We need a through terminal block for the 35 mm top-hat rail, with a test point. Panel builders who wire current and voltage transformer circuits want to join two wires and tap the circuit with a meter without ever opening it. They use our usual 4 mm shrouded test plugs, and no finger may touch metal. Think 300,000 a year at a works cost of about €1.50. A lever-operated disconnect version follows later and should share the outline and the end plate.

Rating is 500 V, 30 A, 6 kV impulse (so 5.5 mm of air to rail and plate), and 720 A for one second, with at most 45 K rise at 30 A. IEC 60947-7-1 applies. Wires run from 0.5 to 10 mm², stripped 13 to 15 mm. The 10 mm² gauge is 4.4 mm across, and a 6 mm² ferrule has a 6.9 mm collar. Solid and ferruled wires go in without a tool, come out with a 3.5 x 0.5 mm screwdriver and never need retightening. A 6 mm² wire must hold 80 N for a minute, a 10 mm² one 90 N. Pitch is 8 mm, to suit our jumpers, whose sprung prongs are 1 mm thick. Keep it under 110 mm long, 60 mm above the mounting plate on a 7.5 mm deep rail with 1 mm lips, and 30 g. The plastic must be V-0 and good for 105 °C.

We make small electrical parts: we mould, press strip and turn. Our moulds take two side slides, and those must run square to each other. We have no hardening furnace, and assembly is by hand with small presses.

## Design

**What the brief fixes**

The hard cases are a 10 mm² wire pulled at 90 N, 720 A for one second, and a 6.9 mm ferrule collar inside an 8 mm pitch. Heights below count from the rail's lips, which stand 7.5 mm above the mounting plate.

**1. Two wires in line, beside the rail**

Two 6.9 mm collars side by side need 13.8 mm, so the entries sit at opposite ends of the block. The wire pockets drop beside the rail. Over the rail, they would have to stand at least 5.5 mm higher than its lips. The lowest pocket floor is 1.1 mm above lip level, so a wire end stays 1.1 + 7.5 = 8.6 mm from the plate and more than 10 mm from the rail. The entries lean outward, 35° from upright on the left and 32° on the right.

**2. One open-sided housing**

A closed case needs a lid: a second moulding and a joining step on every block. With two 0.9 mm walls it would also leave only 6.2 mm for the conductor. I leave one side open, and the next block's back wall, or an end plate, covers it. The conductor can then be 6.8 mm wide, and its edge lies 0.3 mm below the open face. The price is that a single block is not touch-proof until it is covered.

The middle keeps an empty chamber and a pivot seat for the later lever. Blind 1.9 mm holes take the end plate's pegs.

**3. A copper bar that is also both clamp frames**

Screw clamps need a tool and may need retightening. A spring clamp in its own steel cage adds two pieces and another joint. Instead, a collar is drawn down from each end of one copper bar, and the spring braces inside it.

- The bar is 1.2 x 6.8 mm, or 8.2 mm²: 3.7 A/mm² at 30 A. About 5 mm² remains beside a collar opening or rivet hole, which gives 6 A/mm².
- About 93 mm of bar lies between the contact walls. That is 0.2 mΩ, or 0.2 W at 30 A before contact losses.
- At 720 A for one second, from room temperature, the full section warms by about 40 K. The short necks warm by about 125 K if no heat leaves them.
- Each opening is 4.7 mm wide for the 4.4 mm gauge. Its outer wall lies along the wire.
- A 2 x 1.8 mm slot in each ramp takes a jumper's prong and leaves 1.2 x (6.8 - 1.8) = 6 mm². Two more slots lie in the level middle.

**4. A thin spring that tightens under pull**

The clamp must open 4.4 mm and close again. Strain grows with thickness. With 0.28 mm strip I estimate just under 0.7% at full opening, about where hard 301 strip starts to take a set. Strip of 0.4 mm would reach about 1%. So the strip stays thin, and its resting force on a 6 mm² wire is only about 7 N (estimated).

The grip comes from the angle. The clamping leg slopes with the wire, so a pull draws its sharp edge into the copper and wedges the loop into an arch in the housing. The arch is slightly pointed, because the thin loop could roll in a round one. The loop turns on a moulded post. The spring is formed 4° wider than it sits, so it also closes on thin wire.

**5. Entries shaped by two square slides**

Each funnel is 7 mm wide where the ferrule collar lies, which leaves 0.5 mm of wall on either side. From mouth to pocket floor is about 22 mm, so 15 mm of bare wire ends well inside. A separate channel, 4 mm wide in its lower part, leads the screwdriver to the end of the clamping leg.

The slides run square to each other but the entries do not, so the outer walls flare 12° to release them. Neither slide would clear the jumper towers, so the two 1.8 mm jumper shafts are drilled.

**6. A riveted socket with its own sleeve**

A hole in the bar would give a plug 1.2 mm of contact. A turned brass socket gives it a bore of 4.05 mm, 20.2 mm deep from the sleeve's mouth. Its tube has 6 mm² of section. It stands square on the right ramp, and its metal ends 4.3 mm below the mouth of a polyamide sleeve. The left ramp has the same hole and seat, left empty.

**7. A latch moulded into the foot**

A steel foot spring would be one more piece. A fixed hook reaches 3 mm behind one lip. A latch on three webs about 0.6 mm thick reaches 1.1 mm behind the other. A wedge limits its travel to about 1.6 mm, which strains an 8 mm web by 3 x 0.6 x 1.6 / 8² = 4.5%. The recess is 35.2 mm wide, and its slots suit 1 mm lips only.

**Making**

- **Housing, PA6 V0:** injection moulded, parting at the back face, then drilled in a jig. It asks for 0.5° draft, ribs and cored thick places. No release agent may be used, because the spring needs friction in its arch.
- **Current bar, copper ETP:** punched and bent from strip, with the collars flanged and ironed out of slits, then tinned. Inside bend radii are 1.2 mm, one thickness.
- **Clamp springs, 301 strip:** bought hard, because we cannot harden afterwards. Notched, parted and bent, with the clamping edge left sharp.
- **Test socket, brass C260:** drilled, turned and parted from bar, then tinned. This brass has no lead, so the tail rivets without splitting.
- **Socket sleeve, PA6 V0:** injection moulded over a core pin.
- **Rail:** a standard section, bought by the cabinet builder.

**Assembly**

1. Squeeze each degreased spring and set both legs in its collar. A nest holds it there.
2. Stand the socket in the right ramp and rivet its tail.
3. Press the sleeve on until its bead snaps under the barb.
4. Press this unit into the housing from the open side. The loops pass over their posts, and four pairs of crush ribs grip the bar.
5. Test continuity and mark.
6. On site, hook the left side under its lip and press the right side down.

**Check against the brief**

- **Length under 110 mm:** met, 99.6 mm.
- **Height under 60 mm:** met, 46.8 + 7.5 = 54.3 mm.
- **Pitch 8 mm:** met, the housing's width.
- **Mass under 30 g:** about 25 g estimated; to be weighed.
- **5.5 mm of air to rail and plate:** met, 8.6 mm at the nearest.
- **500 V and 6 kV impulse:** to be tested to IEC 60947-7-1, above all between neighbouring blocks, where creepage must be measured first.
- **45 K at 30 A, and 720 A for one second:** to be tested. Contact resistance decides both: at about 7 N, 720 A may soften or weld the contact, so its voltage drop must be worked out first.
- **Wires 0.5 to 10 mm², tool-free entry and screwdriver release:** to be tested. The opening is the gauge's 4.4 mm with nothing to spare, so the spring's stop must move to allow for tolerances, and the strain be worked out again.
- **Stripped length 13 to 15 mm:** 15 mm fits, with 22 - 15 = 7 mm to spare. That 13 mm reaches past the clamping edge isn't shown; where insulation and ferrule collars stop in the funnel must be worked out.
- **80 and 90 N pull:** to be tested, and the weakest point. I expect the strip's surface to yield slightly at these loads and the leg to give way just above 100 N. An oily spring may fail below 90 N, so the leg and arch must change until it holds. Wires of 6 and 10 mm² bear on the contact wall's lower edge, not along its face.
- **No retightening:** not shown. The spring follows the wire, but what set and relaxation leave of its 7 N is to be worked out. Ageing is to be tested.
- **4 mm plug, no finger contact:** met at the socket, whose mouth is about 4.4 mm wide. Whether the plug's shroud fits over the 6.4 mm sleeve, and beside a plug 8 mm away, must be checked on its drawing. The open side needs its neighbour or end plate. The empty left seat is a shaft 7.1 mm wide with live copper 7.5 mm down, so it is to be tested with a test finger, as are the wire entries.
- **Jumpers:** the 1 mm prong passes each ramp slot, which leaves 1.6 mm clear; its grip and contact are to be tested.
- **Rail fit:** met at nominal size. The rail's ±0.3 mm, latch force and web life are to be tested, and the webs lengthened if 4.5% is too much.
- **V-0 and 105 °C:** the grade is V-0, to be confirmed for 0.5 mm walls; service at 105 °C is to be tested.
- **Shared outline and end plate:** provided for by the chamber, pivot seat and peg holes. The plate itself isn't in the model yet.
- **€1.50:** not costed, nor is hand assembly of 300,000 a year timed. One moulding without a lid, collars in place of cages, and a moulded latch serve it.

design.py (build123d, millimetres) builds the pieces and their assembly, and ends with product, the parts list, where each made piece names the folder of its shop programs. Its other words: bodies: what moves as one, the first standing still; joins: how the copies of a body hold; joints: a tree, each at 0 in the pose drawn; flexible: thin and springy; order: each copy with the way it comes from, and how far; show: about six seconds of the product at work; stands: false if it is held, hung or bolted down; mounted: what a wall, door or bench holds; set: formed after fitting; flexes: a piece that bends as the hinge; limbs: a latch, tab or flap that bends as part of its piece; yearly: how many are made in a year; spec: the ratings, loads, sizes and flows of such a product; turn: leaves its place by turning; tools: tool points with their payload.

FILE: design.py
"""Two-conductor through terminal block, 6 mm2, with a 4 mm test socket, on a top-hat rail."""
from math import cos, radians, sin, tan

from build123d import *


# Rail IEC 60715 TH35-7.5. Heights below count from its lips, y from the middle of the current bar.
RAIL_W, RAIL_H, RAIL_T, RAIL_TROUGH, RAIL_R = 35, 7.5, 1, 27, 0.8

# Housing
LENGTH, WIDTH, HEIGHT = 99.6, 8, 46.8
WALL, DRAFT, SHUT_OFF, CORNER = 0.9, 0.5, 3, 0.25
DEPTH = WIDTH - WALL

# Current bar
BAR_T, BAR_R, END_L = 1.2, 1.2, 13.6
BAR_W, SLOT_PLAY = 6.8, 0.15
FRONT = BAR_W / 2 - DEPTH
BACK = FRONT + WIDTH
LEFT, RIGHT = SIDES = (-1, 1)
KNEE = {LEFT: (-28.9, 15.2), RIGHT: (29.1, 14.1)}  # where each end meets its ramp
SLOPE = {LEFT: 20, RIGHT: 17}
RAMP_TURN = 15  # the ramps are steeper than the ends by this
RAMP_L = {LEFT: 17.7, RIGHT: 18}
VALLEY_Z, VALLEY_SLOPE = 18.6, 55
SLOT, SLOT_R, VALLEY_SLOTS_X = (2, 1.8), 0.6, (-5.3, 8)  # 6 mm2 of copper stay beside each slot
JUMPER_AT = -14.2  # a slot under each tower takes the sprung prong of a jumper, 1 thick
SOCKET_AT, RIVET_HOLE = -6.3, 2.6
CRUSH, CRUSH_R, CRUSH_AT = 0.13, 0.4, ((1.8, 0), (-12.6, RAMP_TURN))  # pairs of ribs that grip each end and ramp
CRUSH_LEAD = 1.2  # their pointed ends lead the bar in

# Collar: along the end from the knee, and square to it. Its contact wall lies along the wire, square to the ramp
WINDOW_FROM, WINDOW_TO, CONTACT_LEAN = 3, 11.8, RAMP_TURN
WINDOW_W, WINDOW_R, COLLAR_T, LEAD_IN_R = 4.7, 0.3, 0.6, 0.9
HEEL_LEAN = SLOPE[LEFT]  # the inner wall stands along the press stroke
COLLAR_H, LOBE_H, CONTACT_H = 3.6, 4.7, 3.9  # thin wires lie on the contact wall, thick ones on its lower edge
COLLAR_RIM = [(2, -COLLAR_H), (5.4, -COLLAR_H, 1.5), (7.7, -LOBE_H, 1.5), (9.5, -COLLAR_H, 1.5), (10.7, -CONTACT_H, 1.5), (END_L, -CONTACT_H)]
COIN_DEPTH, COIN = 0.1, [(6, -2.2), (8.6, -2.2), (10.5, -7.4), (6, -7.4)]  # on both side walls

# Clamp spring: flats from the foot to the clamping edge, and the bends (degrees, inner radius) between them
SPRING_T = 0.28  # strip of 0.011 inch, thin enough to spring back from its stop
SPRING_R, LOOP_R = 1.2, 2.2
POST, POST_R = (3, 6.05), 1.55
LEG_LEAN, HEEL, BULGE, KINK = 32, 25, 20, 35
STOP_BEND = 65  # the holding leg bears low in the collar, and its foot stops the clamping leg at an opening of 4.4
SPRING_FLATS = [0.6, 2.5, 4.7, 4.5, 1, 4.3]
SPRING_BENDS = [(-STOP_BEND, SPRING_R), (HEEL, SPRING_R), (-180, LOOP_R), (-BULGE, SPRING_R), (KINK, SPRING_R)]
SPRING_W = 6.6
# The holding leg tapers to share the loop's strain; the clamping leg stays wide to a shoulder over the bar
TAPERS = [(0, 4, 2.6), (5.6, 5.9, 4.4)]  # from, to, and the width beyond
PRELOAD = 4  # degrees; with it the strain is 0.48% on a 6 mm2 wire (7 N, more as a pull wedges it) and 0.65% at the stop
HOLDING_BEND, LOOP_TURN, CLAMPING_BEND = 12, 13, 15  # degrees at full opening: both legs bend from the crown, and the loop turns on its post

# Test socket for a shrouded 4 mm plug (IEC 61010-031), heights over the bar
SHANK_D, SHANK_H, HEAD_D, HEAD_H = 4.3, 1.8, 3.8, 1
SLEEVE_D, SLEEVE_L, BASE_D, BASE_L = 6.4, 21, 6.6, 5.7
TAIL_D, TUBE_D, TUBE_TOP, BORE_D, MOUTH_D, PLUG_DEPTH = 2.5, 4.9, 18.5, 4.05, 4.3, 20.2
BORE_FLOOR, DRILL_POINT = SHANK_H + SLEEVE_L - PLUG_DEPTH, 118
BARB_D, BARB_FROM, BARB_TO, BARB_LEAD = 5.4, 3.2, 5.2, 1.4
SLEEVE_GRIP, BEAD_D = 0.05, 5.1  # a bead in the sleeve's base snaps under the barb

# Rail foot, for IEC 60715 TH35 with lips 1 thick
RECESS, LIP_SLOT, HOOK_REACH, LATCH_REACH = 35.2, 1.1, 3, 1.1
EDGE, NOSE, HEEL_X = RECESS / 2, RAIL_W / 2 - LATCH_REACH, -15.2
LATCH_TOP, LATCH_SOLE = -2.3, -5.5
NOSE_TOP = -1.55  # low enough to pass under the lip, as the latch rises 0.4 on its way out

# Housing, seen from its open side. Corners are (x, z) or (x, z, radius).
PIVOT, PIVOT_R, PIVOT_HOLE_R = (4.5, 5), 1.65, 0.65  # seat for the lever of the disconnect version
NOTCH, NOTCH_R = (-17.8, 38.9), 1.5
PEG_D, PEG_DEPTH = 1.9, 5.5
PEG_HOLES = [(-46.6, 13.7), (46.6, 13.7), (-31.2, 2.5), (30.1, 5.5), (-13.9, 40.6), (20.8, 34.3)]  # for the end plate
FOOT = [  # from the left end, along the rail, round the latch
    (-48.2, 10.6), (-49.8, 10.6), (-49, 7.3, 1.5), (-38.6, 0.8, 2), (-24, 0.8, 2), (-18.5, -3.7, 1), (-15.2, -3.7, 0.6),
    (HOOK_REACH - RAIL_W / 2, -2.2), (HOOK_REACH - RAIL_W / 2, -1.4), (-EDGE, -LIP_SLOT, 0.15), (-EDGE, 0.6), (HEEL_X, 0), (-13.2, 0),
    (-2.7, 0.5), (11.7, 0.5), (14.6, 0), (16.1, 0), (16.1, 1.8), (13.6, 4.9), (13.6, 7.3, 0.6), (15.5, 7.2, 1.2),
    (EDGE, -0.3, 1), (EDGE, -LIP_SLOT, 0.15), (NOSE, NOSE_TOP, 0.15), (NOSE, -2), (17.4, -4.4, 1.5), (18.4, -5.5, 0.8), (21.1, -4.7, 3),
    (25.1, LATCH_SOLE, 3), (48.6, LATCH_SOLE, 0.8), (49.2, -1.8), (48.5, -1.8), (47.4, -3.4), (47.8, -3.7), (47.7, -4.5, 0.4), (46.5, -4.5, 0.4), (46.4, 1.5, 12),
    (44.9, 6.3, 0.4), (49, 6.4, 1), (49.6, 7.6), (49.1, 8.4), (49.7, 10.6), (48.2, 10.6)]
MARKER_LIP = [(48.2, 15.2), (LENGTH / 2, 15), (49.3, 17.9), (LENGTH / 2, 18.2)]
CROWN = [  # from the right tower over the roof to the left one
    (23.6, 35.3), (23.6, 42.5), (14.3, HEIGHT, 40), (-0.6, HEIGHT, 40), (-7, 45.2, 5), (-13.3, 45.2), (-12.9, 44.5), (-12.9, 42.4), (-16, 42.5), (-15.7, 41),
    (-16.6, 40.9), (-16.4, 39, 0), (-19.2, 39, 0), (-19.2, 40.5), (-20.3, 40.5), (-20.2, 42.2, 0.5), (-23, 41.3), (-23.7, 43.2), (-23.5, 44), (-24.5, 44), (-24.1, 37)]
WINDOWS = [  # they leave the latch on three thin webs, and a wedge that stops it; the first web is straight
    [(16.1, 7.3), (17.3, 7.3), (19, 4.9, 1), (19.1, 2.9, 2), (18.7, 0.6, 1), (18.8, -0.5), (21.3, -0.4), (24.6, 6.3, 0.6), (26.6, 6.2, 1.2), (27.8, 1.5, 12),
     (27.8, LATCH_TOP, 0.5), (25.3, LATCH_TOP, 3), (20.2, -1.3, 2), (18.2, -1.5, 0.4), (18.2, -0.2, 2)],
    [(27.2, 6.3, 0.35), (28.3, 6.3, 0.4), (28.9, 4.2, 0.6), (34.5, 1.2, 6), (39.7, -0.6, 2), (40.1, 7.4, 0.9), (44.2, 6.4, 1), (45.8, 1.4, 12),
     (45.8, LATCH_TOP, 0.5), (28.4, LATCH_TOP, 0.7), (28.4, 1.6, 12)]]
FINS = [  # the back wall, where it stands beyond the ribs
    [(-22.5, 31.6), (-27.6, 38.7), (-25.9, 42.3), (-24.5, 43.3), (-20.6, 42), (-21, 36)], [(-15.6, 41.8), (-15.9, 42.7), (-12.5, 44.2), (-12.5, 41.8)],
    [(22.5, 30.4), (26.8, 37), (24.8, 41), (22.9, 42.2)], [(-49.5, 10.2), (-48.9, 12.6), (-47.9, 12.6), (-47.9, 10.2)],
    [(46.2, -5), (46.2, -1.3), (48.4, -1.3), (48.9, -2.2), (48.3, -5)]]
CELLS = [  # between the ribs, down to the back wall; their sharpest tips are rounded
    # left wing
    [(-48.7, 9.7), (-47.2, 10.4), (-45.6, 6.5, 0.45), (-47.9, 7.7, 1)], [(-46, 6.1, 0.4), (-39.8, 8.4, 0.9), (-39.2, 2.3, 0.4)],
    [(-31.3, 8.1), (-29.4, 8.8), (-24.1, 3.6), (-24.1, 1.7), (-29.6, 1.7), (-29.4, 5.3, 2)],
    [(-28.9, 9.9), (-24.5, 13), (-23.5, 12.7), (-20.1, 8), (-19.4, 4.8), (-22.9, 3.8)],
    [(-17.9, 17.6), (-16.6, 18.5), (-15, 16.3), (-15, 12.2, 0.5)], [(-19.2, 8.5), (-15, 11.5), (-15, 5.9), (-18.5, 5)],
    # hook
    [(-18.2, 4.1), (-15, 5), (-15, 1.1), (-17.5, 1.1)], [(-20.2, 1.4), (-18.6, 1.8), (-18.2, 0.1), (-20.2, 0.1)],
    # truss over the rail
    [(-13.6, 17.9, 0.5), (-8.8, 10.3), (-13.6, 2.3, 0.5)], [(-8.1, 9.4), (-3.9, 3.5), (-6, 1.3), (-13.6, 1.1)], [(-7.6, 10.3), (-2.4, 10.3), (0.3, 7.7), (-3.1, 4.1)],
    [(-4.5, 1.3), (1, 7), (2, 6.1), (1.7, 3.1, 2.2), (3.9, 2.5), (3.9, 1.4)],
    [(5, 1.4), (5, 2.5), (7.3, 3.1, 2.2), (7, 6), (9, 7.8), (11.4, 5), (8.4, 1.4)], [(9.8, 8.5), (12.2, 11.1, 0.4), (12.2, 5.4, 0.45)], [(12.2, 4.2), (14.1, 1.4), (9.8, 1.4)],
    # right wing
    [(13.7, 12.1), (15.4, 10.9), (13.7, 7.7, 0.45)], [(16.8, 16.8), (18.3, 15.9), (18.2, 15), (16, 11.8), (14.3, 12.8)],
    [(21.3, 7.4), (23.9, 11.3), (25.4, 12.1), (29.1, 9.8), (28.5, 7.4), (27.5, 7.3), (26.8, 6.7), (25.9, 7.4, 1)],
    [(47.3, 9.9), (48.8, 9.9), (47.9, 7.4), (46.4, 7.4)], [(43.2, 9.1), (46, 9.7), (45.5, 7.1, 0.8), (43.8, 7.1, 0.8)],
    # left of the chamber
    [(-23.2, 40.1), (-21.4, 40.9), (-21.2, 39.6), (-20.3, 39.5), (-20.4, 36.2, 2.5), (-15.2, 36.2, 2.5), (-15.2, 39.1), (-13.1, 39), (-13.1, 34.9), (-21.4, 34.9), (-23.1, 37.4)],
    [(-20.6, 33.8), (-13.1, 33.8), (-13.1, 32.7), (-17.6, 29.5)],
    [(-18.1, 27.9), (-13.7, 31.2), (-11.1, 31.2), (-10.3, 29.8), (-8.8, 29.8), (-8.8, 28.6), (-13, 25.9), (-13.9, 26.9), (-16.2, 25.2)],
    [(-12.3, 25.2), (-9, 27.4), (-6.1, 22.3), (-6.1, 21.2), (-9.6, 21.2)], [(-12.1, 35.6), (-9.2, 35.6), (-9.2, 32), (-12.1, 32)],
    # roof
    [(-12.1, 44.1), (-6.8, 44.1, 6), (-1.6, 45.3, 25), (1.5, 45.6), (1.5, 37.2), (-2.8, 36.5, 5), (-12.1, 36.5)],
    [(2.6, 42.9), (6.7, 42.9), (6.7, 45.7), (12.1, 45.1), (12.1, 39.1), (7.3, 39.9, 20), (2.6, 39.8)],
    [(13.2, 44.9), (18, 43.8, 35), (22.5, 41.8), (22.5, 35.4), (18, 37.8, 25), (13.2, 39)],
    # latch
    [(20.1, -2.1), (25.3, -3.1, 3), (27.6, -3.1, 0.5), (27.6, -4.7, 0.5), (25.1, -4.7, 3), (21, -3.8, 3), (18.9, -4.4)],
    [(28.5, -3.1, 0.6), (45.6, -3.1, 0.6), (45.6, -4.7, 0.6), (28.5, -4.7, 0.6)]]
BAR_ROOMS = [  # open to the bar: wire pockets, rooms under the ramps and peaks, and the valley
    [(-41.3, 10.1), (-38.8, 7.7, 1), (-38.1, 1.2, 0.9), (-33.8, 2.8, 2), (-30.2, 5), (-32, 7.7), (-31.9, 9), (-29.9, 9.8), (-31.3, 13.8)],
    [(41.8, 9.7), (39.1, 7.1), (38.7, 0.7, 1), (34.5, 2.1, 5), (31, 4.2), (32.6, 6.8), (32.4, 8.2), (30.2, 8.8), (31.4, 12.9)],
    [(-30.2, 14.2), (-29, 11.1), (-25.4, 13.7), (-27, 16), (-28.9, 14.7)], [(30.2, 13.3), (29.4, 10.7), (26.1, 12.9), (27.2, 14.7)],
    [(-26, 16.6), (-24.2, 14.1), (-22.8, 13.5), (-19.8, 9.4), (-15.9, 12.2), (-18.7, 16.1), (-18.9, 18.1), (-17.3, 19.3), (-18.8, 21.7)],
    [(18.7, 20), (17.3, 17.6), (19.1, 16.7, 0.6), (19, 14.6), (15.1, 8.7), (15.9, 7.9), (17.1, 8.5), (18, 9.4), (18.8, 8.7), (18.2, 8), (19, 7.4), (20, 7.4),
     (23.2, 12.1), (24.6, 12.8), (26.2, 15.3)],
    [(-17.5, 22.5), (-14.9, 18.5), (-11.5, 20.8), (-14.4, 24.3)],
    [(-12.8, 18.3), (-9.9, 14.1), (-8.3, 15.3), (-8.3, 18), (-11, 19.6)],
    [(-16.6, 23.4), (-13.9, 25.9), (-9.7, 20.2), (-3.1, 20.2), (-3.1, 18.2), (-1.7, 18.2), (-1.7, 20.2), (1.5, 20.2), (3, 19, 1.5), (4.5, 20), (4.5, 18.2), (5.9, 18.2), (5.9, 20.2),
     (10, 20.2), (14.7, 27.6), (15.7, 27.3), (16.9, 29.2), (16.1, 30.1), (12.1, 33.2), (12.4, 34.1), (11.4, 34.9), (10.9, 34.1), (7.7, 34.6), (8, 36.9), (11.5, 36.4),
     (19.3, 30.3), (17.2, 26.9), (17.9, 25.6), (15.6, 21.8), (17.4, 20.4), (13.9, 15.2), (13.6, 16.4), (-7.2, 16.4), (-7.2, 18), (-9.7, 18.2), (-13.6, 23.4)]]
CHAMBER_DEPTH = 4.5
SHALLOWS = [  # (depth, corners): chamber, roof pad, hook, latch nose, wedge, slot by the right pocket, chamber groove, notched rib, notch in the foot, roof seam, seam round the foot
    (CHAMBER_DEPTH, [(-12, 35.5), (-2.5, 35.6, 5), (2.1, 36.4), (3.2, 38.9), (11.5, 38.9, 30), (19.6, 35.6), (18.9, 33.6, 1.2), (20.3, 32.6), (19.1, 30.7), (17, 27), (17.5, 25.6),
           (15.3, 21.8), (17, 20), (11.8, 11.7), (5.9, 6.3, 0), (4.5, 4.5, 0), (3.1, 6.3, 0), (-2.3, 11.5), (-8.1, 11.5), (-9, 13), (-7.6, 14.2), (-8.8, 15.7), (-8.8, 18.1), (-5.2, 18.1), (-5.2, 22.4),
           (-7.7, 27.1), (-7.7, 30.6), (-9.7, 30.6), (-10.5, 32.1), (-12, 32.1)]),
    (6, [(2.6, 45.7), (7.4, 45.6), (7.4, 42), (2.6, 42)]),
    (3, [(-21.1, -0.7, 0.4), (-18.3, -0.7), (-18.1, -1.8), (-15.4, -2.1), (-15.7, -3), (-18.1, -3)]),
    (3, [(17.1, -2.1), (19.1, -2.1), (18, -4)]),
    (1, [(19.6, 6.2), (23.4, 6.2), (20.7, 0.4), (19.3, 0.3), (19.9, 2.9, 2)]),
    (4, [(30, 8.2), (31.8, 7.6), (31.6, 6.7), (29.7, 7.3)]),
    (5.5, [(3.5, 38.6), (5.7, 38.6), (5.7, 26.7), (3.5, 26.7)]),
    (5.8, [(-0.2, 14.1), (2.4, 14.1), (2.4, 12.8), (-0.2, 12.8)]),
    (2.6, [(-2.7, 2), (2.7, 2), (2.7, 0), (-2.7, 0)]),
    (0.2, [(-11.7, 46, 0), (-11.4, 46, 0), (-11.4, 43, 0), (-11.7, 43, 0)]),
    (0.2, [(12.1, 3.6, 0), (12.4, 3.6, 0), (12.4, 7.5, 0), (13.5, 8.5, 0), (15.6, 8.5, 0), (15.6, 8.8, 0), (13.4, 8.8, 0), (12.1, 7.6, 0)])]
CHAMBER_STUDS = [(WIDTH, [(14.9, 29.9), (16.4, 29.1), (15.7, 27.8), (14.3, 28.7)]), (6.5, [(-7.1, 15.8), (-3.8, 15.8), (-3.8, 14.2), (-5.9, 14.2)])]  # (height, corners)
BACK_CELLS = [  # (depth, corners): they core the chamber's floor and the hook
    (2.3, [(-8.2, 35), (2.5, 35.5), (2.5, 25.7), (6.7, 25.7), (6.7, 33.6), (10.6, 33), (14, 30), (9.4, 21.2), (-5, 21.2), (-7.7, 27)]),
    (2.3, [(12.6, 36.8), (18.2, 35.2), (18.2, 32.4)]),
    (6, [(-23, 2.9), (-19.2, 3.8), (-19, 2.6), (-21.1, 2.1), (-21.1, 0), (-23, 1.3)])]
WEDGE_T, WEDGE_RELIEF = 1.8, [(18.35, -1, 0.5), (19.8, -1, 0.5), (24, 6.5, 0.5), (17.3, 6.5, 0.5), (18, 2.3, 2)]  # the first web passes behind the wedge
WEB_RELIEF = [(15.5, 6.6), (17.2, 6.6), (18.25, 1.5), (18.4, -1.6), (17.4, -1.6), (16.6, 2)]
CHAMBER_CELLS = [  # sunk into the chamber's floor
    [(-7.2, 14.8), (0.4, 14.8), (0.4, 11.7), (-7.2, 11.7)],
    [(1.8, 14.8), (5.9, 14.8), (5.9, 11.7), (1.8, 11.7)], [(6.9, 14.8), (13.3, 14.8), (11.3, 11.7), (6.9, 11.7)], [(-0.9, 10.6), (10, 10.6), (5.7, 6.7), (3.2, 6.7)]]

# Housing round each clamp, along and over the bar's end
# The arch is slightly pointed: a pull on the wire wedges the thin loop between its flanks and keeps it from rolling
SPRING_ROOM = [(10.2, -0.6), (8.4, 3), (5.1, 7.75, 2.7), (1.3, 10.4, 2.1), (-0.1, 4.1, 0.6), (2.6, -0.6)]
TEARDROP = [(4, 1.4, 0.35), (4.9, 8.1, POST_R), (0.4, 7.1, POST_R)]
END_CELLS = [[(4.4, 12.1), (2.7, 12.1), (2, 9.8), (4.1, 9.5)], [(1.6, -0.6), (-0.6, 3.4, 0.6), (-1.7, -0.3)]]
END_STEPS = [  # (depth, corners): the curved guide beyond the bar
    (1, [(13, -0.9), (17, -1.2), (17, 3), (15.6, 3), (15.6, 0.1, 1.2), (13, 0.1)]),
    (DEPTH, [(13.5, -1.4), (17.6, -1.9), (17.4, 3.1), (16.4, 3.1), (16.4, -0.7, 1.8), (13.5, -0.5)])]
# Housing round each socket seat, along and over the ramp. The walls beside the plug are flat
SEAT_D, LEDGE_H, SEAT_H, ENTRY_H, JUMPER_H = 7.1, SHANK_H - 0.3, 7.5, 15.1, 5.3
SHOULDER_AND_TOWER = [(14.7, ENTRY_H), (13.2, ENTRY_H, 2), (11.8, 14.7, 3), (8.6, 14.7, 3), (7, ENTRY_H, 2), (5.5, ENTRY_H, 2), (-1.7, 13.1), (-1.7, SEAT_H, 0.9), (-10.7, SEAT_H),
                      (-10.7, 21), (-12.2, 21), (-12.9, 19.9), (-12.9, 18.9), (-12.1, 18.8), (-12.1, 8.9, 2), (-13.2, JUMPER_H, 0), (-16.3, JUMPER_H)]
TOWER_FIN = [(-9.8, 7), (-9.8, 20.9), (-13.1, 20.9), (-13.1, 14), (-16.8, 14), (-16.8, 4.8), (-12, 4.8)]
TOWER_RIB = [(-11.5, 6), (-11.5, 19.5), (-12.7, 19.5), (-12.7, 6)]
TOWER_CELL = [(-10.9, 0.8), (-10.9, 6.6), (-11.9, 6.6), (-12.6, 3.4), (-12.6, 0.8)]
FUNNEL_CORE = [(13, 4.4), (14.8, 4.9), (14.5, 6.9), (13.6, 6.9)]  # from the back
RELIEF_DEPTH, FUNNEL_RELIEF = 1, [(13.9, 14), (13.6, 9.8), (14.9, 10.5), (15.2, 11.5), (15.9, 12.2)]
# Sections of the openings that the slides draw: (along, height, y, length, width, corner radius)
# Their outer walls flare 12 degrees for two slides that run square to each other, which leans the dividing wall outward
# The funnel takes the 6.9 collar of a 6 mm2 ferrule (DIN 46228-4), and its outer wall stays clear of wire and insulation
FUNNEL = [(11.1, 16, 0.3, 7.8, 7.1, 3.1), (10.1, 9.4, 0.3, 6.9, 7, 3.1), (9.7, 5.4, 0, 6, 4.8, 2.3), (8.9, 2, 0, 4.3, 4.6, 2.1)]
# The tool channel leads a blade 3.5 x 0.5 past the loop and the bulge, onto the end of the clamping leg
TOOL_CHANNEL = [(3.9, 16, 0.3, 5.4, 7, 0.3), (4, 11.2, 0, 3.1, 4.2, 0.3), (4.1, 6.6, 0, 0.9, 4, 0.3)]
JUMPER_D = 1.8  # the shaft to the bar is drilled, as neither slide would clear its tower


def end_plane(side, turn=0):
    """Origin at the knee, x outward along the bar's end, y up from its top face."""
    a = radians(SLOPE[side] + turn)
    return Plane((KNEE[side][0], 0, KNEE[side][1]), (side * cos(a), 0, -sin(a)), (0, -side, 0))


def over(side, along, height, turn=RAMP_TURN, y=0):
    """A plane parallel to the ramp, or with no turn to the end."""
    p = end_plane(side, turn)
    return Plane(p.from_local_coords((along, height)) + (0, y, 0), p.x_dir, p.y_dir)


def on_end(side, points, turn=0):
    """Corners given along and over the bar's end, as x and z."""
    places = [end_plane(side, turn).from_local_coords(p[:2]) for p in points]
    return [(q.X, q.Z, *p[2:]) for p, q in zip(points, places)]


def on_ramp(side, points):
    return on_end(side, points, RAMP_TURN)


def profile(points, radius=CORNER):
    """A face with rounded corners; a third number is that corner's own radius."""
    with BuildSketch(mode=Mode.PRIVATE) as sketch:
        with BuildLine():
            FilletPolyline([p[:2] for p in points], radius=[(*p, radius)[2] for p in points], close=True)
        make_face()
    face = sketch.face()
    return face if face.normal_at().Z > 0 else -face


def bar_line(drop, reach=END_L):
    """The corners of the bar, this far under its top face."""
    halves = []
    for side in SIDES:
        peak = SLOPE[side] + RAMP_TURN + VALLEY_SLOPE
        x, z = on_ramp(side, [(-RAMP_L[side], 0)])[0]
        run = (z - VALLEY_Z) / tan(radians(VALLEY_SLOPE)) - drop * tan(radians(VALLEY_SLOPE / 2))
        halves.append([*on_end(side, [(reach, -drop), (-drop * tan(radians(RAMP_TURN / 2)), -drop, BAR_R + drop)]),
                       *on_ramp(side, [(drop * tan(radians(peak / 2)) - RAMP_L[side], -drop, BAR_R + BAR_T - drop)]),
                       (x - side * run, VALLEY_Z - drop, BAR_R + drop)])
    return halves[0] + halves[1][::-1]


def collar_plug(side, wall, top, bottom):
    """The collar's opening between two depths, grown by a wall."""
    heel, lean = radians(HEEL_LEAN), radians(CONTACT_LEAN)
    with BuildPart(mode=Mode.PRIVATE) as plug:
        for depth in (top, bottom):
            start = WINDOW_FROM + depth * tan(heel) - wall / cos(heel)
            end = WINDOW_TO - depth * tan(lean) + wall / cos(lean)
            with BuildSketch(over(side, (start + end) / 2, -depth, turn=0)):
                RectangleRounded(end - start, WINDOW_W + 2 * wall, WINDOW_R + wall)
        loft()
    return plug.part


def coins(side):
    """What is coined out of the collar's two side walls."""
    face = profile(COIN)
    return [Solid.extrude(end_plane(side).offset(way * (WINDOW_W / 2 + COLLAR_T - COIN_DEPTH)) * face, end_plane(side).z_dir * way * COLLAR_T) for way in (-1, 1)]


def bar_slots():
    """The middles of the valley's slots and the jumper slots."""
    return [Vector(x, 0, VALLEY_Z) for x in VALLEY_SLOTS_X] + [over(side, JUMPER_AT, -BAR_T / 2).origin for side in SIDES]


def make_current_bar():
    with BuildPart() as bar:
        with BuildSketch(Plane.XZ):
            add(profile(bar_line(0) + bar_line(BAR_T)[::-1], 0))
        extrude(amount=BAR_W / 2, both=True)
        for side in SIDES:
            # Collar
            add(collar_plug(side, COLLAR_T, BAR_T / 2, LOBE_H + 0.5))
            fillet(bar.edges(Select.NEW), WINDOW_R)
            add(collar_plug(side, 0, -BAR_T, LOBE_H + 1), mode=Mode.SUBTRACT)
            fillet(bar.edges(Select.NEW).group_by(over(side, 0, 0, turn=0).location.z_axis)[-1], LEAD_IN_R)
            add(coins(side), mode=Mode.SUBTRACT)
            # Lobed rim
            with BuildSketch(end_plane(side)):
                add(profile([*COLLAR_RIM, (END_L, -2 * LOBE_H), (2, -2 * LOBE_H)], 0))
            extrude(amount=BAR_W, both=True, mode=Mode.SUBTRACT)
            # Rivet hole
            with Locations(over(side, SOCKET_AT, -BAR_T / 2)):
                Cylinder(RIVET_HOLE / 2, 2 * BAR_T, mode=Mode.SUBTRACT)
        with BuildSketch(*map(Plane, bar_slots())):
            RectangleRounded(*SLOT, SLOT_R)
        extrude(amount=2 * BAR_T, both=True, mode=Mode.SUBTRACT)
    return bar.part


def make_clamp_spring():
    """Origin in the middle of the loop; both legs leave it along -y, the clamping leg at +x."""
    r, reach = LOOP_R + SPRING_T / 2, sum(SPRING_FLATS)
    with BuildPart() as spring:
        with BuildLine() as line:
            CenterArc((0, 0), r, 0, 180)
            for side, flats, bends in ((-1, SPRING_FLATS[2::-1], SPRING_BENDS[1::-1]), (1, SPRING_FLATS[3:], SPRING_BENDS[3:])):
                leg = Line((side * r, 0), (side * r, -flats[0]))
                for flat, (angle, inner) in zip(flats[1:], bends):
                    arc = JernArc(leg @ 1, leg % 1, inner + SPRING_T / 2, side * angle)
                    leg = Line(arc @ 1, arc @ 1 + (arc % 1) * flat)
        with BuildSketch(Plane(leg @ 1, (0, 0, 1), leg % 1)):
            Rectangle(SPRING_W, SPRING_T)
        sweep(path=line.wire())
        for side, (start, end, width) in zip(SIDES, TAPERS):
            with BuildSketch(Plane.YZ):
                add(profile([(-start, SPRING_W / 2), (-end, width / 2), (-reach, width / 2), (-reach, SPRING_W)], 0))
                mirror(about=Plane.XZ)
            extrude(amount=reach, dir=(side, 0, 0), mode=Mode.SUBTRACT)
    return spring.part


def turned(points):
    with BuildPart(mode=Mode.PRIVATE) as piece:
        with BuildSketch(Plane.XZ):
            add(profile(points, 0))
        revolve()
    return piece.part


def socket_body():
    """The socket from the bar upward and down its bore, as radius and height."""
    outside = [(TAIL_D / 2, 0), (SHANK_D / 2, 0), (SHANK_D / 2, SHANK_H), (TUBE_D / 2, SHANK_H), (TUBE_D / 2, BARB_FROM), (BARB_D / 2, BARB_FROM),
               (BARB_D / 2, BARB_TO), (TUBE_D / 2, BARB_TO + BARB_LEAD), (TUBE_D / 2, TUBE_TOP)]
    point = BORE_D / 2 / tan(radians(DRILL_POINT / 2))
    return outside + [(MOUTH_D / 2, TUBE_TOP), (BORE_D / 2, TUBE_TOP - (MOUTH_D - BORE_D) / 2), (BORE_D / 2, BORE_FLOOR), (0, BORE_FLOOR - point)]


def make_test_socket():
    head = [(0, -BAR_T - HEAD_H), (HEAD_D / 2, -BAR_T - HEAD_H, 0.7), (HEAD_D / 2, -BAR_T), (TAIL_D / 2, -BAR_T)]
    return turned(head + socket_body())


def make_socket_sleeve():
    slope, grip, stop = tan(radians(DRAFT)), (BARB_D - SLEEVE_GRIP) / 2, TUBE_TOP - SHANK_H
    land, ledge = BARB_TO - SHANK_H + 0.2, BARB_FROM - SHANK_H - 0.2
    outside = [(BASE_D / 2, 0), (BASE_D / 2 - slope * BASE_L, BASE_L), (SLEEVE_D / 2, BASE_L), (SLEEVE_D / 2 - slope * (SLEEVE_L - BASE_L), SLEEVE_L, 0.4)]
    inside = [(MOUTH_D / 2 + slope * (SLEEVE_L - stop), SLEEVE_L, 0.3), (MOUTH_D / 2, stop), (grip - slope * (stop - land), stop), (grip, land)]
    bead = [(grip, ledge), (BEAD_D / 2, ledge - 0.1), (BEAD_D / 2, ledge / 3), (grip, 0)]
    return turned(outside + inside + bead)


def prism(face, y, length, draft=DRAFT):
    """A prism along y that narrows from its start by the draft."""
    body = Solid.extrude(Plane.XZ.offset(-y) * face, (0, length, 0))
    return body.draft(body.faces().sort_by(Axis.Y)[1:-1], Plane((0, y, 0), z_dir=(0, length, 0)), draft)


def slab(points, thickness, draft=DRAFT):
    """It rises from the housing's back."""
    return prism(profile(points), BACK, -thickness, draft)


def sunk(face, depth=DEPTH):
    """It sinks into the housing's open side."""
    return prism(face, FRONT, depth)


def disc(centre, radius):
    return Pos(centre) * Face(Wire.make_circle(radius))


def opening(side, sections):
    with BuildPart(mode=Mode.PRIVATE) as core:
        for along, height, y, length, width, radius in sections:
            with BuildSketch(over(side, along, height, y=y)):
                RectangleRounded(length, width, radius)
        loft(ruled=True)
    return core.part


def seat(side, d, bottom, top):
    """A half-round trough for the socket, open toward the open side."""
    flare = d / 2 + WIDTH * tan(radians(DRAFT))
    with BuildPart(mode=Mode.PRIVATE) as trough:
        with BuildSketch(over(side, SOCKET_AT, bottom)):
            with BuildLine():
                ThreePointArc((-d / 2, 0), (0, side * (d / 2 - 0.05)), (d / 2, 0))
                Polyline((d / 2, 0), (flare, -side * WIDTH), (-flare, -side * WIDTH), (-d / 2, 0))
            make_face()
        extrude(amount=top - bottom, dir=over(side, 0, 0).z_dir)
    return trough.part


def back_cores():
    cells = [*BACK_CELLS, *((6, on_ramp(side, FUNNEL_CORE)) for side in SIDES)]
    return [slab(cell, depth) for depth, cell in cells] + [slab(WEDGE_RELIEF, WIDTH - WEDGE_T, SHUT_OFF)]


def slide_cores(side):
    return [opening(side, sections) for sections in (FUNNEL, TOOL_CHANNEL)]


def moulding():
    """The housing as it leaves the mould."""
    left, right = ([(side * x, z) for x, z in MARKER_LIP] + on_ramp(side, SHOULDER_AND_TOWER) for side in SIDES)
    slot = bar_line(-SLOT_PLAY, END_L + CORNER) + bar_line(BAR_T + SLOT_PLAY, END_L + CORNER)[::-1]
    with BuildPart() as housing:
        # Outline and latch
        add([slab(FOOT + right + CROWN + left[::-1], WIDTH), *(slab(fin, WALL) for fin in FINS)])
        add([sunk(face, WIDTH) for face in (*map(profile, WINDOWS), disc(NOTCH, NOTCH_R))], mode=Mode.SUBTRACT)
        add(sunk(profile(WEB_RELIEF), WEDGE_T + 0.3), mode=Mode.SUBTRACT)
        # Bar slot and ribs
        add([sunk(profile(cell)) for cell in (slot, *BAR_ROOMS, *CELLS)], mode=Mode.SUBTRACT)
        # Chamber
        add([sunk(profile(cell), depth) for depth, cell in SHALLOWS] + [sunk(disc(PIVOT, PIVOT_R), CHAMBER_DEPTH)], mode=Mode.SUBTRACT)
        add([sunk(face, CHAMBER_DEPTH + 2) for face in (*map(profile, CHAMBER_CELLS), disc(PIVOT, PIVOT_HOLE_R))], mode=Mode.SUBTRACT)
        add([slab(stud, height) for height, stud in CHAMBER_STUDS])
        # Towers, spring rooms, socket seats and entries
        for side in SIDES:
            add([slab(on_ramp(side, TOWER_FIN), WALL), slab(on_ramp(side, TOWER_RIB), 2 * WALL)])
            add([sunk(profile(on_end(side, cell))) for cell in (SPRING_ROOM, *END_CELLS)]
                + [sunk(profile(on_end(side, step)), depth) for depth, step in END_STEPS]
                + [sunk(profile(on_ramp(side, TOWER_CELL))), sunk(profile(on_ramp(side, FUNNEL_RELIEF)), RELIEF_DEPTH)]
                + [seat(side, SEAT_D, LEDGE_H, 2 * SEAT_H), seat(side, SHANK_D + 1, -BAR_T / 2, SEAT_H - 1)]
                + slide_cores(side), mode=Mode.SUBTRACT)
        add(back_cores(), mode=Mode.SUBTRACT)
        # Crush ribs, spring posts and peg holes
        ribs = [on_end(side, [(along, height)], turn)[0] for side in SIDES for along, turn in CRUSH_AT
                for height in (CRUSH_R - CRUSH, CRUSH - CRUSH_R - BAR_T)]
        rib = turned([(0, 0), (CRUSH_R, 0), (CRUSH_R - DEPTH * tan(radians(DRAFT)), WIDTH - CRUSH_LEAD), (0, WIDTH)])
        add([Plane((x, BACK, z), z_dir=(0, -1, 0)) * rib for x, z in ribs])
        add([slab(on_end(side, TEARDROP), WIDTH) for side in SIDES])
        add([sunk(disc(at, PEG_D / 2), PEG_DEPTH) for at in PEG_HOLES + [on_end(side, [POST])[0] for side in SIDES]], mode=Mode.SUBTRACT)
    return housing.part


def make_housing():
    with BuildPart() as housing:
        add(moulding())
        # Jumper shafts
        with BuildSketch(*(over(side, JUMPER_AT, 0) for side in SIDES)):
            Circle(JUMPER_D / 2)
        extrude(amount=SEAT_H, mode=Mode.SUBTRACT)
    return housing.part


def make_rail():
    outer, inner = RAIL_R + RAIL_T, RAIL_TROUGH / 2 - RAIL_T
    half = [(RAIL_TROUGH / 2, -RAIL_H, outer), (RAIL_TROUGH / 2, -RAIL_T, RAIL_R), (RAIL_W / 2, -RAIL_T, 0), (RAIL_W / 2, 0, 0), (inner, 0, outer), (inner, RAIL_T - RAIL_H, RAIL_R)]
    with BuildPart() as rail:
        with BuildSketch(Plane.XZ.offset(-BACK)):
            add(profile(half + [(-x, z, r) for x, z, r in half[::-1]]))
        extrude(amount=WIDTH)
    return rail.part


lips = Location((0, 0, RAIL_H))
posts = [lips * end_plane(side).location * Location(POST, LEG_LEAN) for side in SIDES]

if __name__ == "__main__":
    spring = make_clamp_spring()
    assembly = Compound(children=[
        lips * make_rail(),  # Rail-1
        lips * make_housing(),  # Housing-1
        lips * make_current_bar(),  # Current bar-1
        *[post * spring for post in posts],  # Clamp spring
        lips * over(RIGHT, SOCKET_AT, 0).location * make_test_socket(),  # Test socket-1
        lips * over(RIGHT, SOCKET_AT, SHANK_H).location * make_socket_sleeve(),  # Socket sleeve-1
    ])

ENDS, SPRINGS = ("left", "right"), ["Clamp spring-1", "Clamp spring-2"]
clamps = list(zip(ENDS, SPRINGS, posts, SIDES))
OPEN = {"holding leg": HOLDING_BEND, "loop": LOOP_TURN, "clamp": CLAMPING_BEND}
SOCKET_WAY = list(over(RIGHT, 0, 0).z_dir)
wire_grips = [over(side, *FUNNEL[-1][:2]) for side in SIDES]
product = {
    "name": "Two-conductor through terminal block 6 mm2 with test socket",
    "yearly": 300000,
    "pieces": {  # in use, the next block or an end plate covers the live metal on the open side
        "Housing": {"folder": "housing", "material": "PA6 V0", "finish": "#c4c5c2 plastic"},
        "Current bar": {"folder": "current_bar", "material": "copper ETP", "finish": "tin"},
        "Clamp spring": {"folder": "clamp_spring", "material": "stainless spring steel 301", "finish": "stainless steel", "flexible": True},
        "Test socket": {"folder": "test_socket", "material": "brass C260", "finish": "tin", "set": True},  # lead-free, so that its tail rivets
        "Socket sleeve": {"folder": "socket_sleeve", "material": "PA6 V0", "finish": "#119a14 plastic"},
        "Rail": {"bought": "top-hat rail IEC 60715 TH35-7.5", "material": "steel DC01", "finish": "zinc steel"}},  # one pitch of a long rail
    "bodies": {"block": ["Housing-1"], **{f"{end} spring": [copy] for end, copy in zip(ENDS, SPRINGS)}},
    "joins": [["Test socket-1", "Current bar-1", "stake"], ["Socket sleeve-1", "Test socket-1", "press"], ["Socket sleeve-1", "Test socket-1", "snap"],
              ["Current bar-1", "Housing-1", "press"],
              ["Housing-1", "Rail-1", "snap"]],  # a blade draws the latch out 1.6 on its three webs; the block slides along the rail up to end stops
    # Each spring is braced between the two end walls of its collar, with its loop captive between post and arch
    "joints": [{"name": f"{end} loop", "type": "hinge", "on": "block", "moves": f"{end} spring", "flexes": copy,
                "at": list((post * Pos(0, POST_R)).position), "axis": [0, side, 0], "range": [0, LOOP_TURN]} for end, copy, post, side in clamps],
    "limbs": [{"name": f"{end} {leg}", "of": copy, "box": [[x0, -13, -SPRING_W], [x1, 3, SPRING_W]], "range": [0, OPEN[leg]],
               "at": list((post * Pos(0, LOOP_R + SPRING_T / 2)).position), "axis": [0, side * way, 0]}
              for end, copy, post, side in clamps for leg, way, x0, x1 in (("clamp", 1, 0.25, 4), ("holding leg", -1, -7, -0.25))],
    "order": [{"put": ["Current bar-1"]},
              {"put": SPRINGS, "from": [0, 0, 1], "travel": 15},  # squeezed into their collars
              {"put": ["Test socket-1"], "from": SOCKET_WAY, "travel": 20},
              {"put": ["Socket sleeve-1"], "from": SOCKET_WAY, "travel": 25},
              {"put": ["Housing-1"], "from": [0, 1, 0], "travel": 15},
              {"put": ["Rail-1"], "turn": {"at": [HEEL_X, 0, RAIL_H], "axis": [0, 1, 0], "angle": 10}, "path": [[4, 0, -0.8], [0, 0, -10]]}],
    "show": [{"move": {f"{end} {name}": share * angle for name, angle in OPEN.items()}, "seconds": seconds} for end in ENDS for share, seconds in ((1, 2), (0, 1))],
    "spec": {"size": [LENGTH, WIDTH, HEIGHT + RAIL_H], "grams": 25, "volts": 500, "amps": 30, "hz": 50, "ka": 0.72, "bil_kv": 6, "watts_lost": 0.5,
             "mates": [["Housing-1", "DIN foot"], ["Rail-1", "DIN rail"], ["Test socket-1", "4 mm test plug"], ["Current bar-1", "wire 0.5 to 10 mm2"]],
             # The pull on a 10 mm2 wire, one at a time; most of it goes through the spring into the housing
             "loads": [{"on": "Current bar-1", "newtons": 90, "way": list(grip.z_dir), "at": list(lips.position + grip.origin)} for grip in wire_grips],
             "swap": {"pull": [0, 0, 1], "grip": "Housing-1", "release": "latch", "live": False, "tools": True}},
    "stands": False, "mounted": ["Rail-1"]}
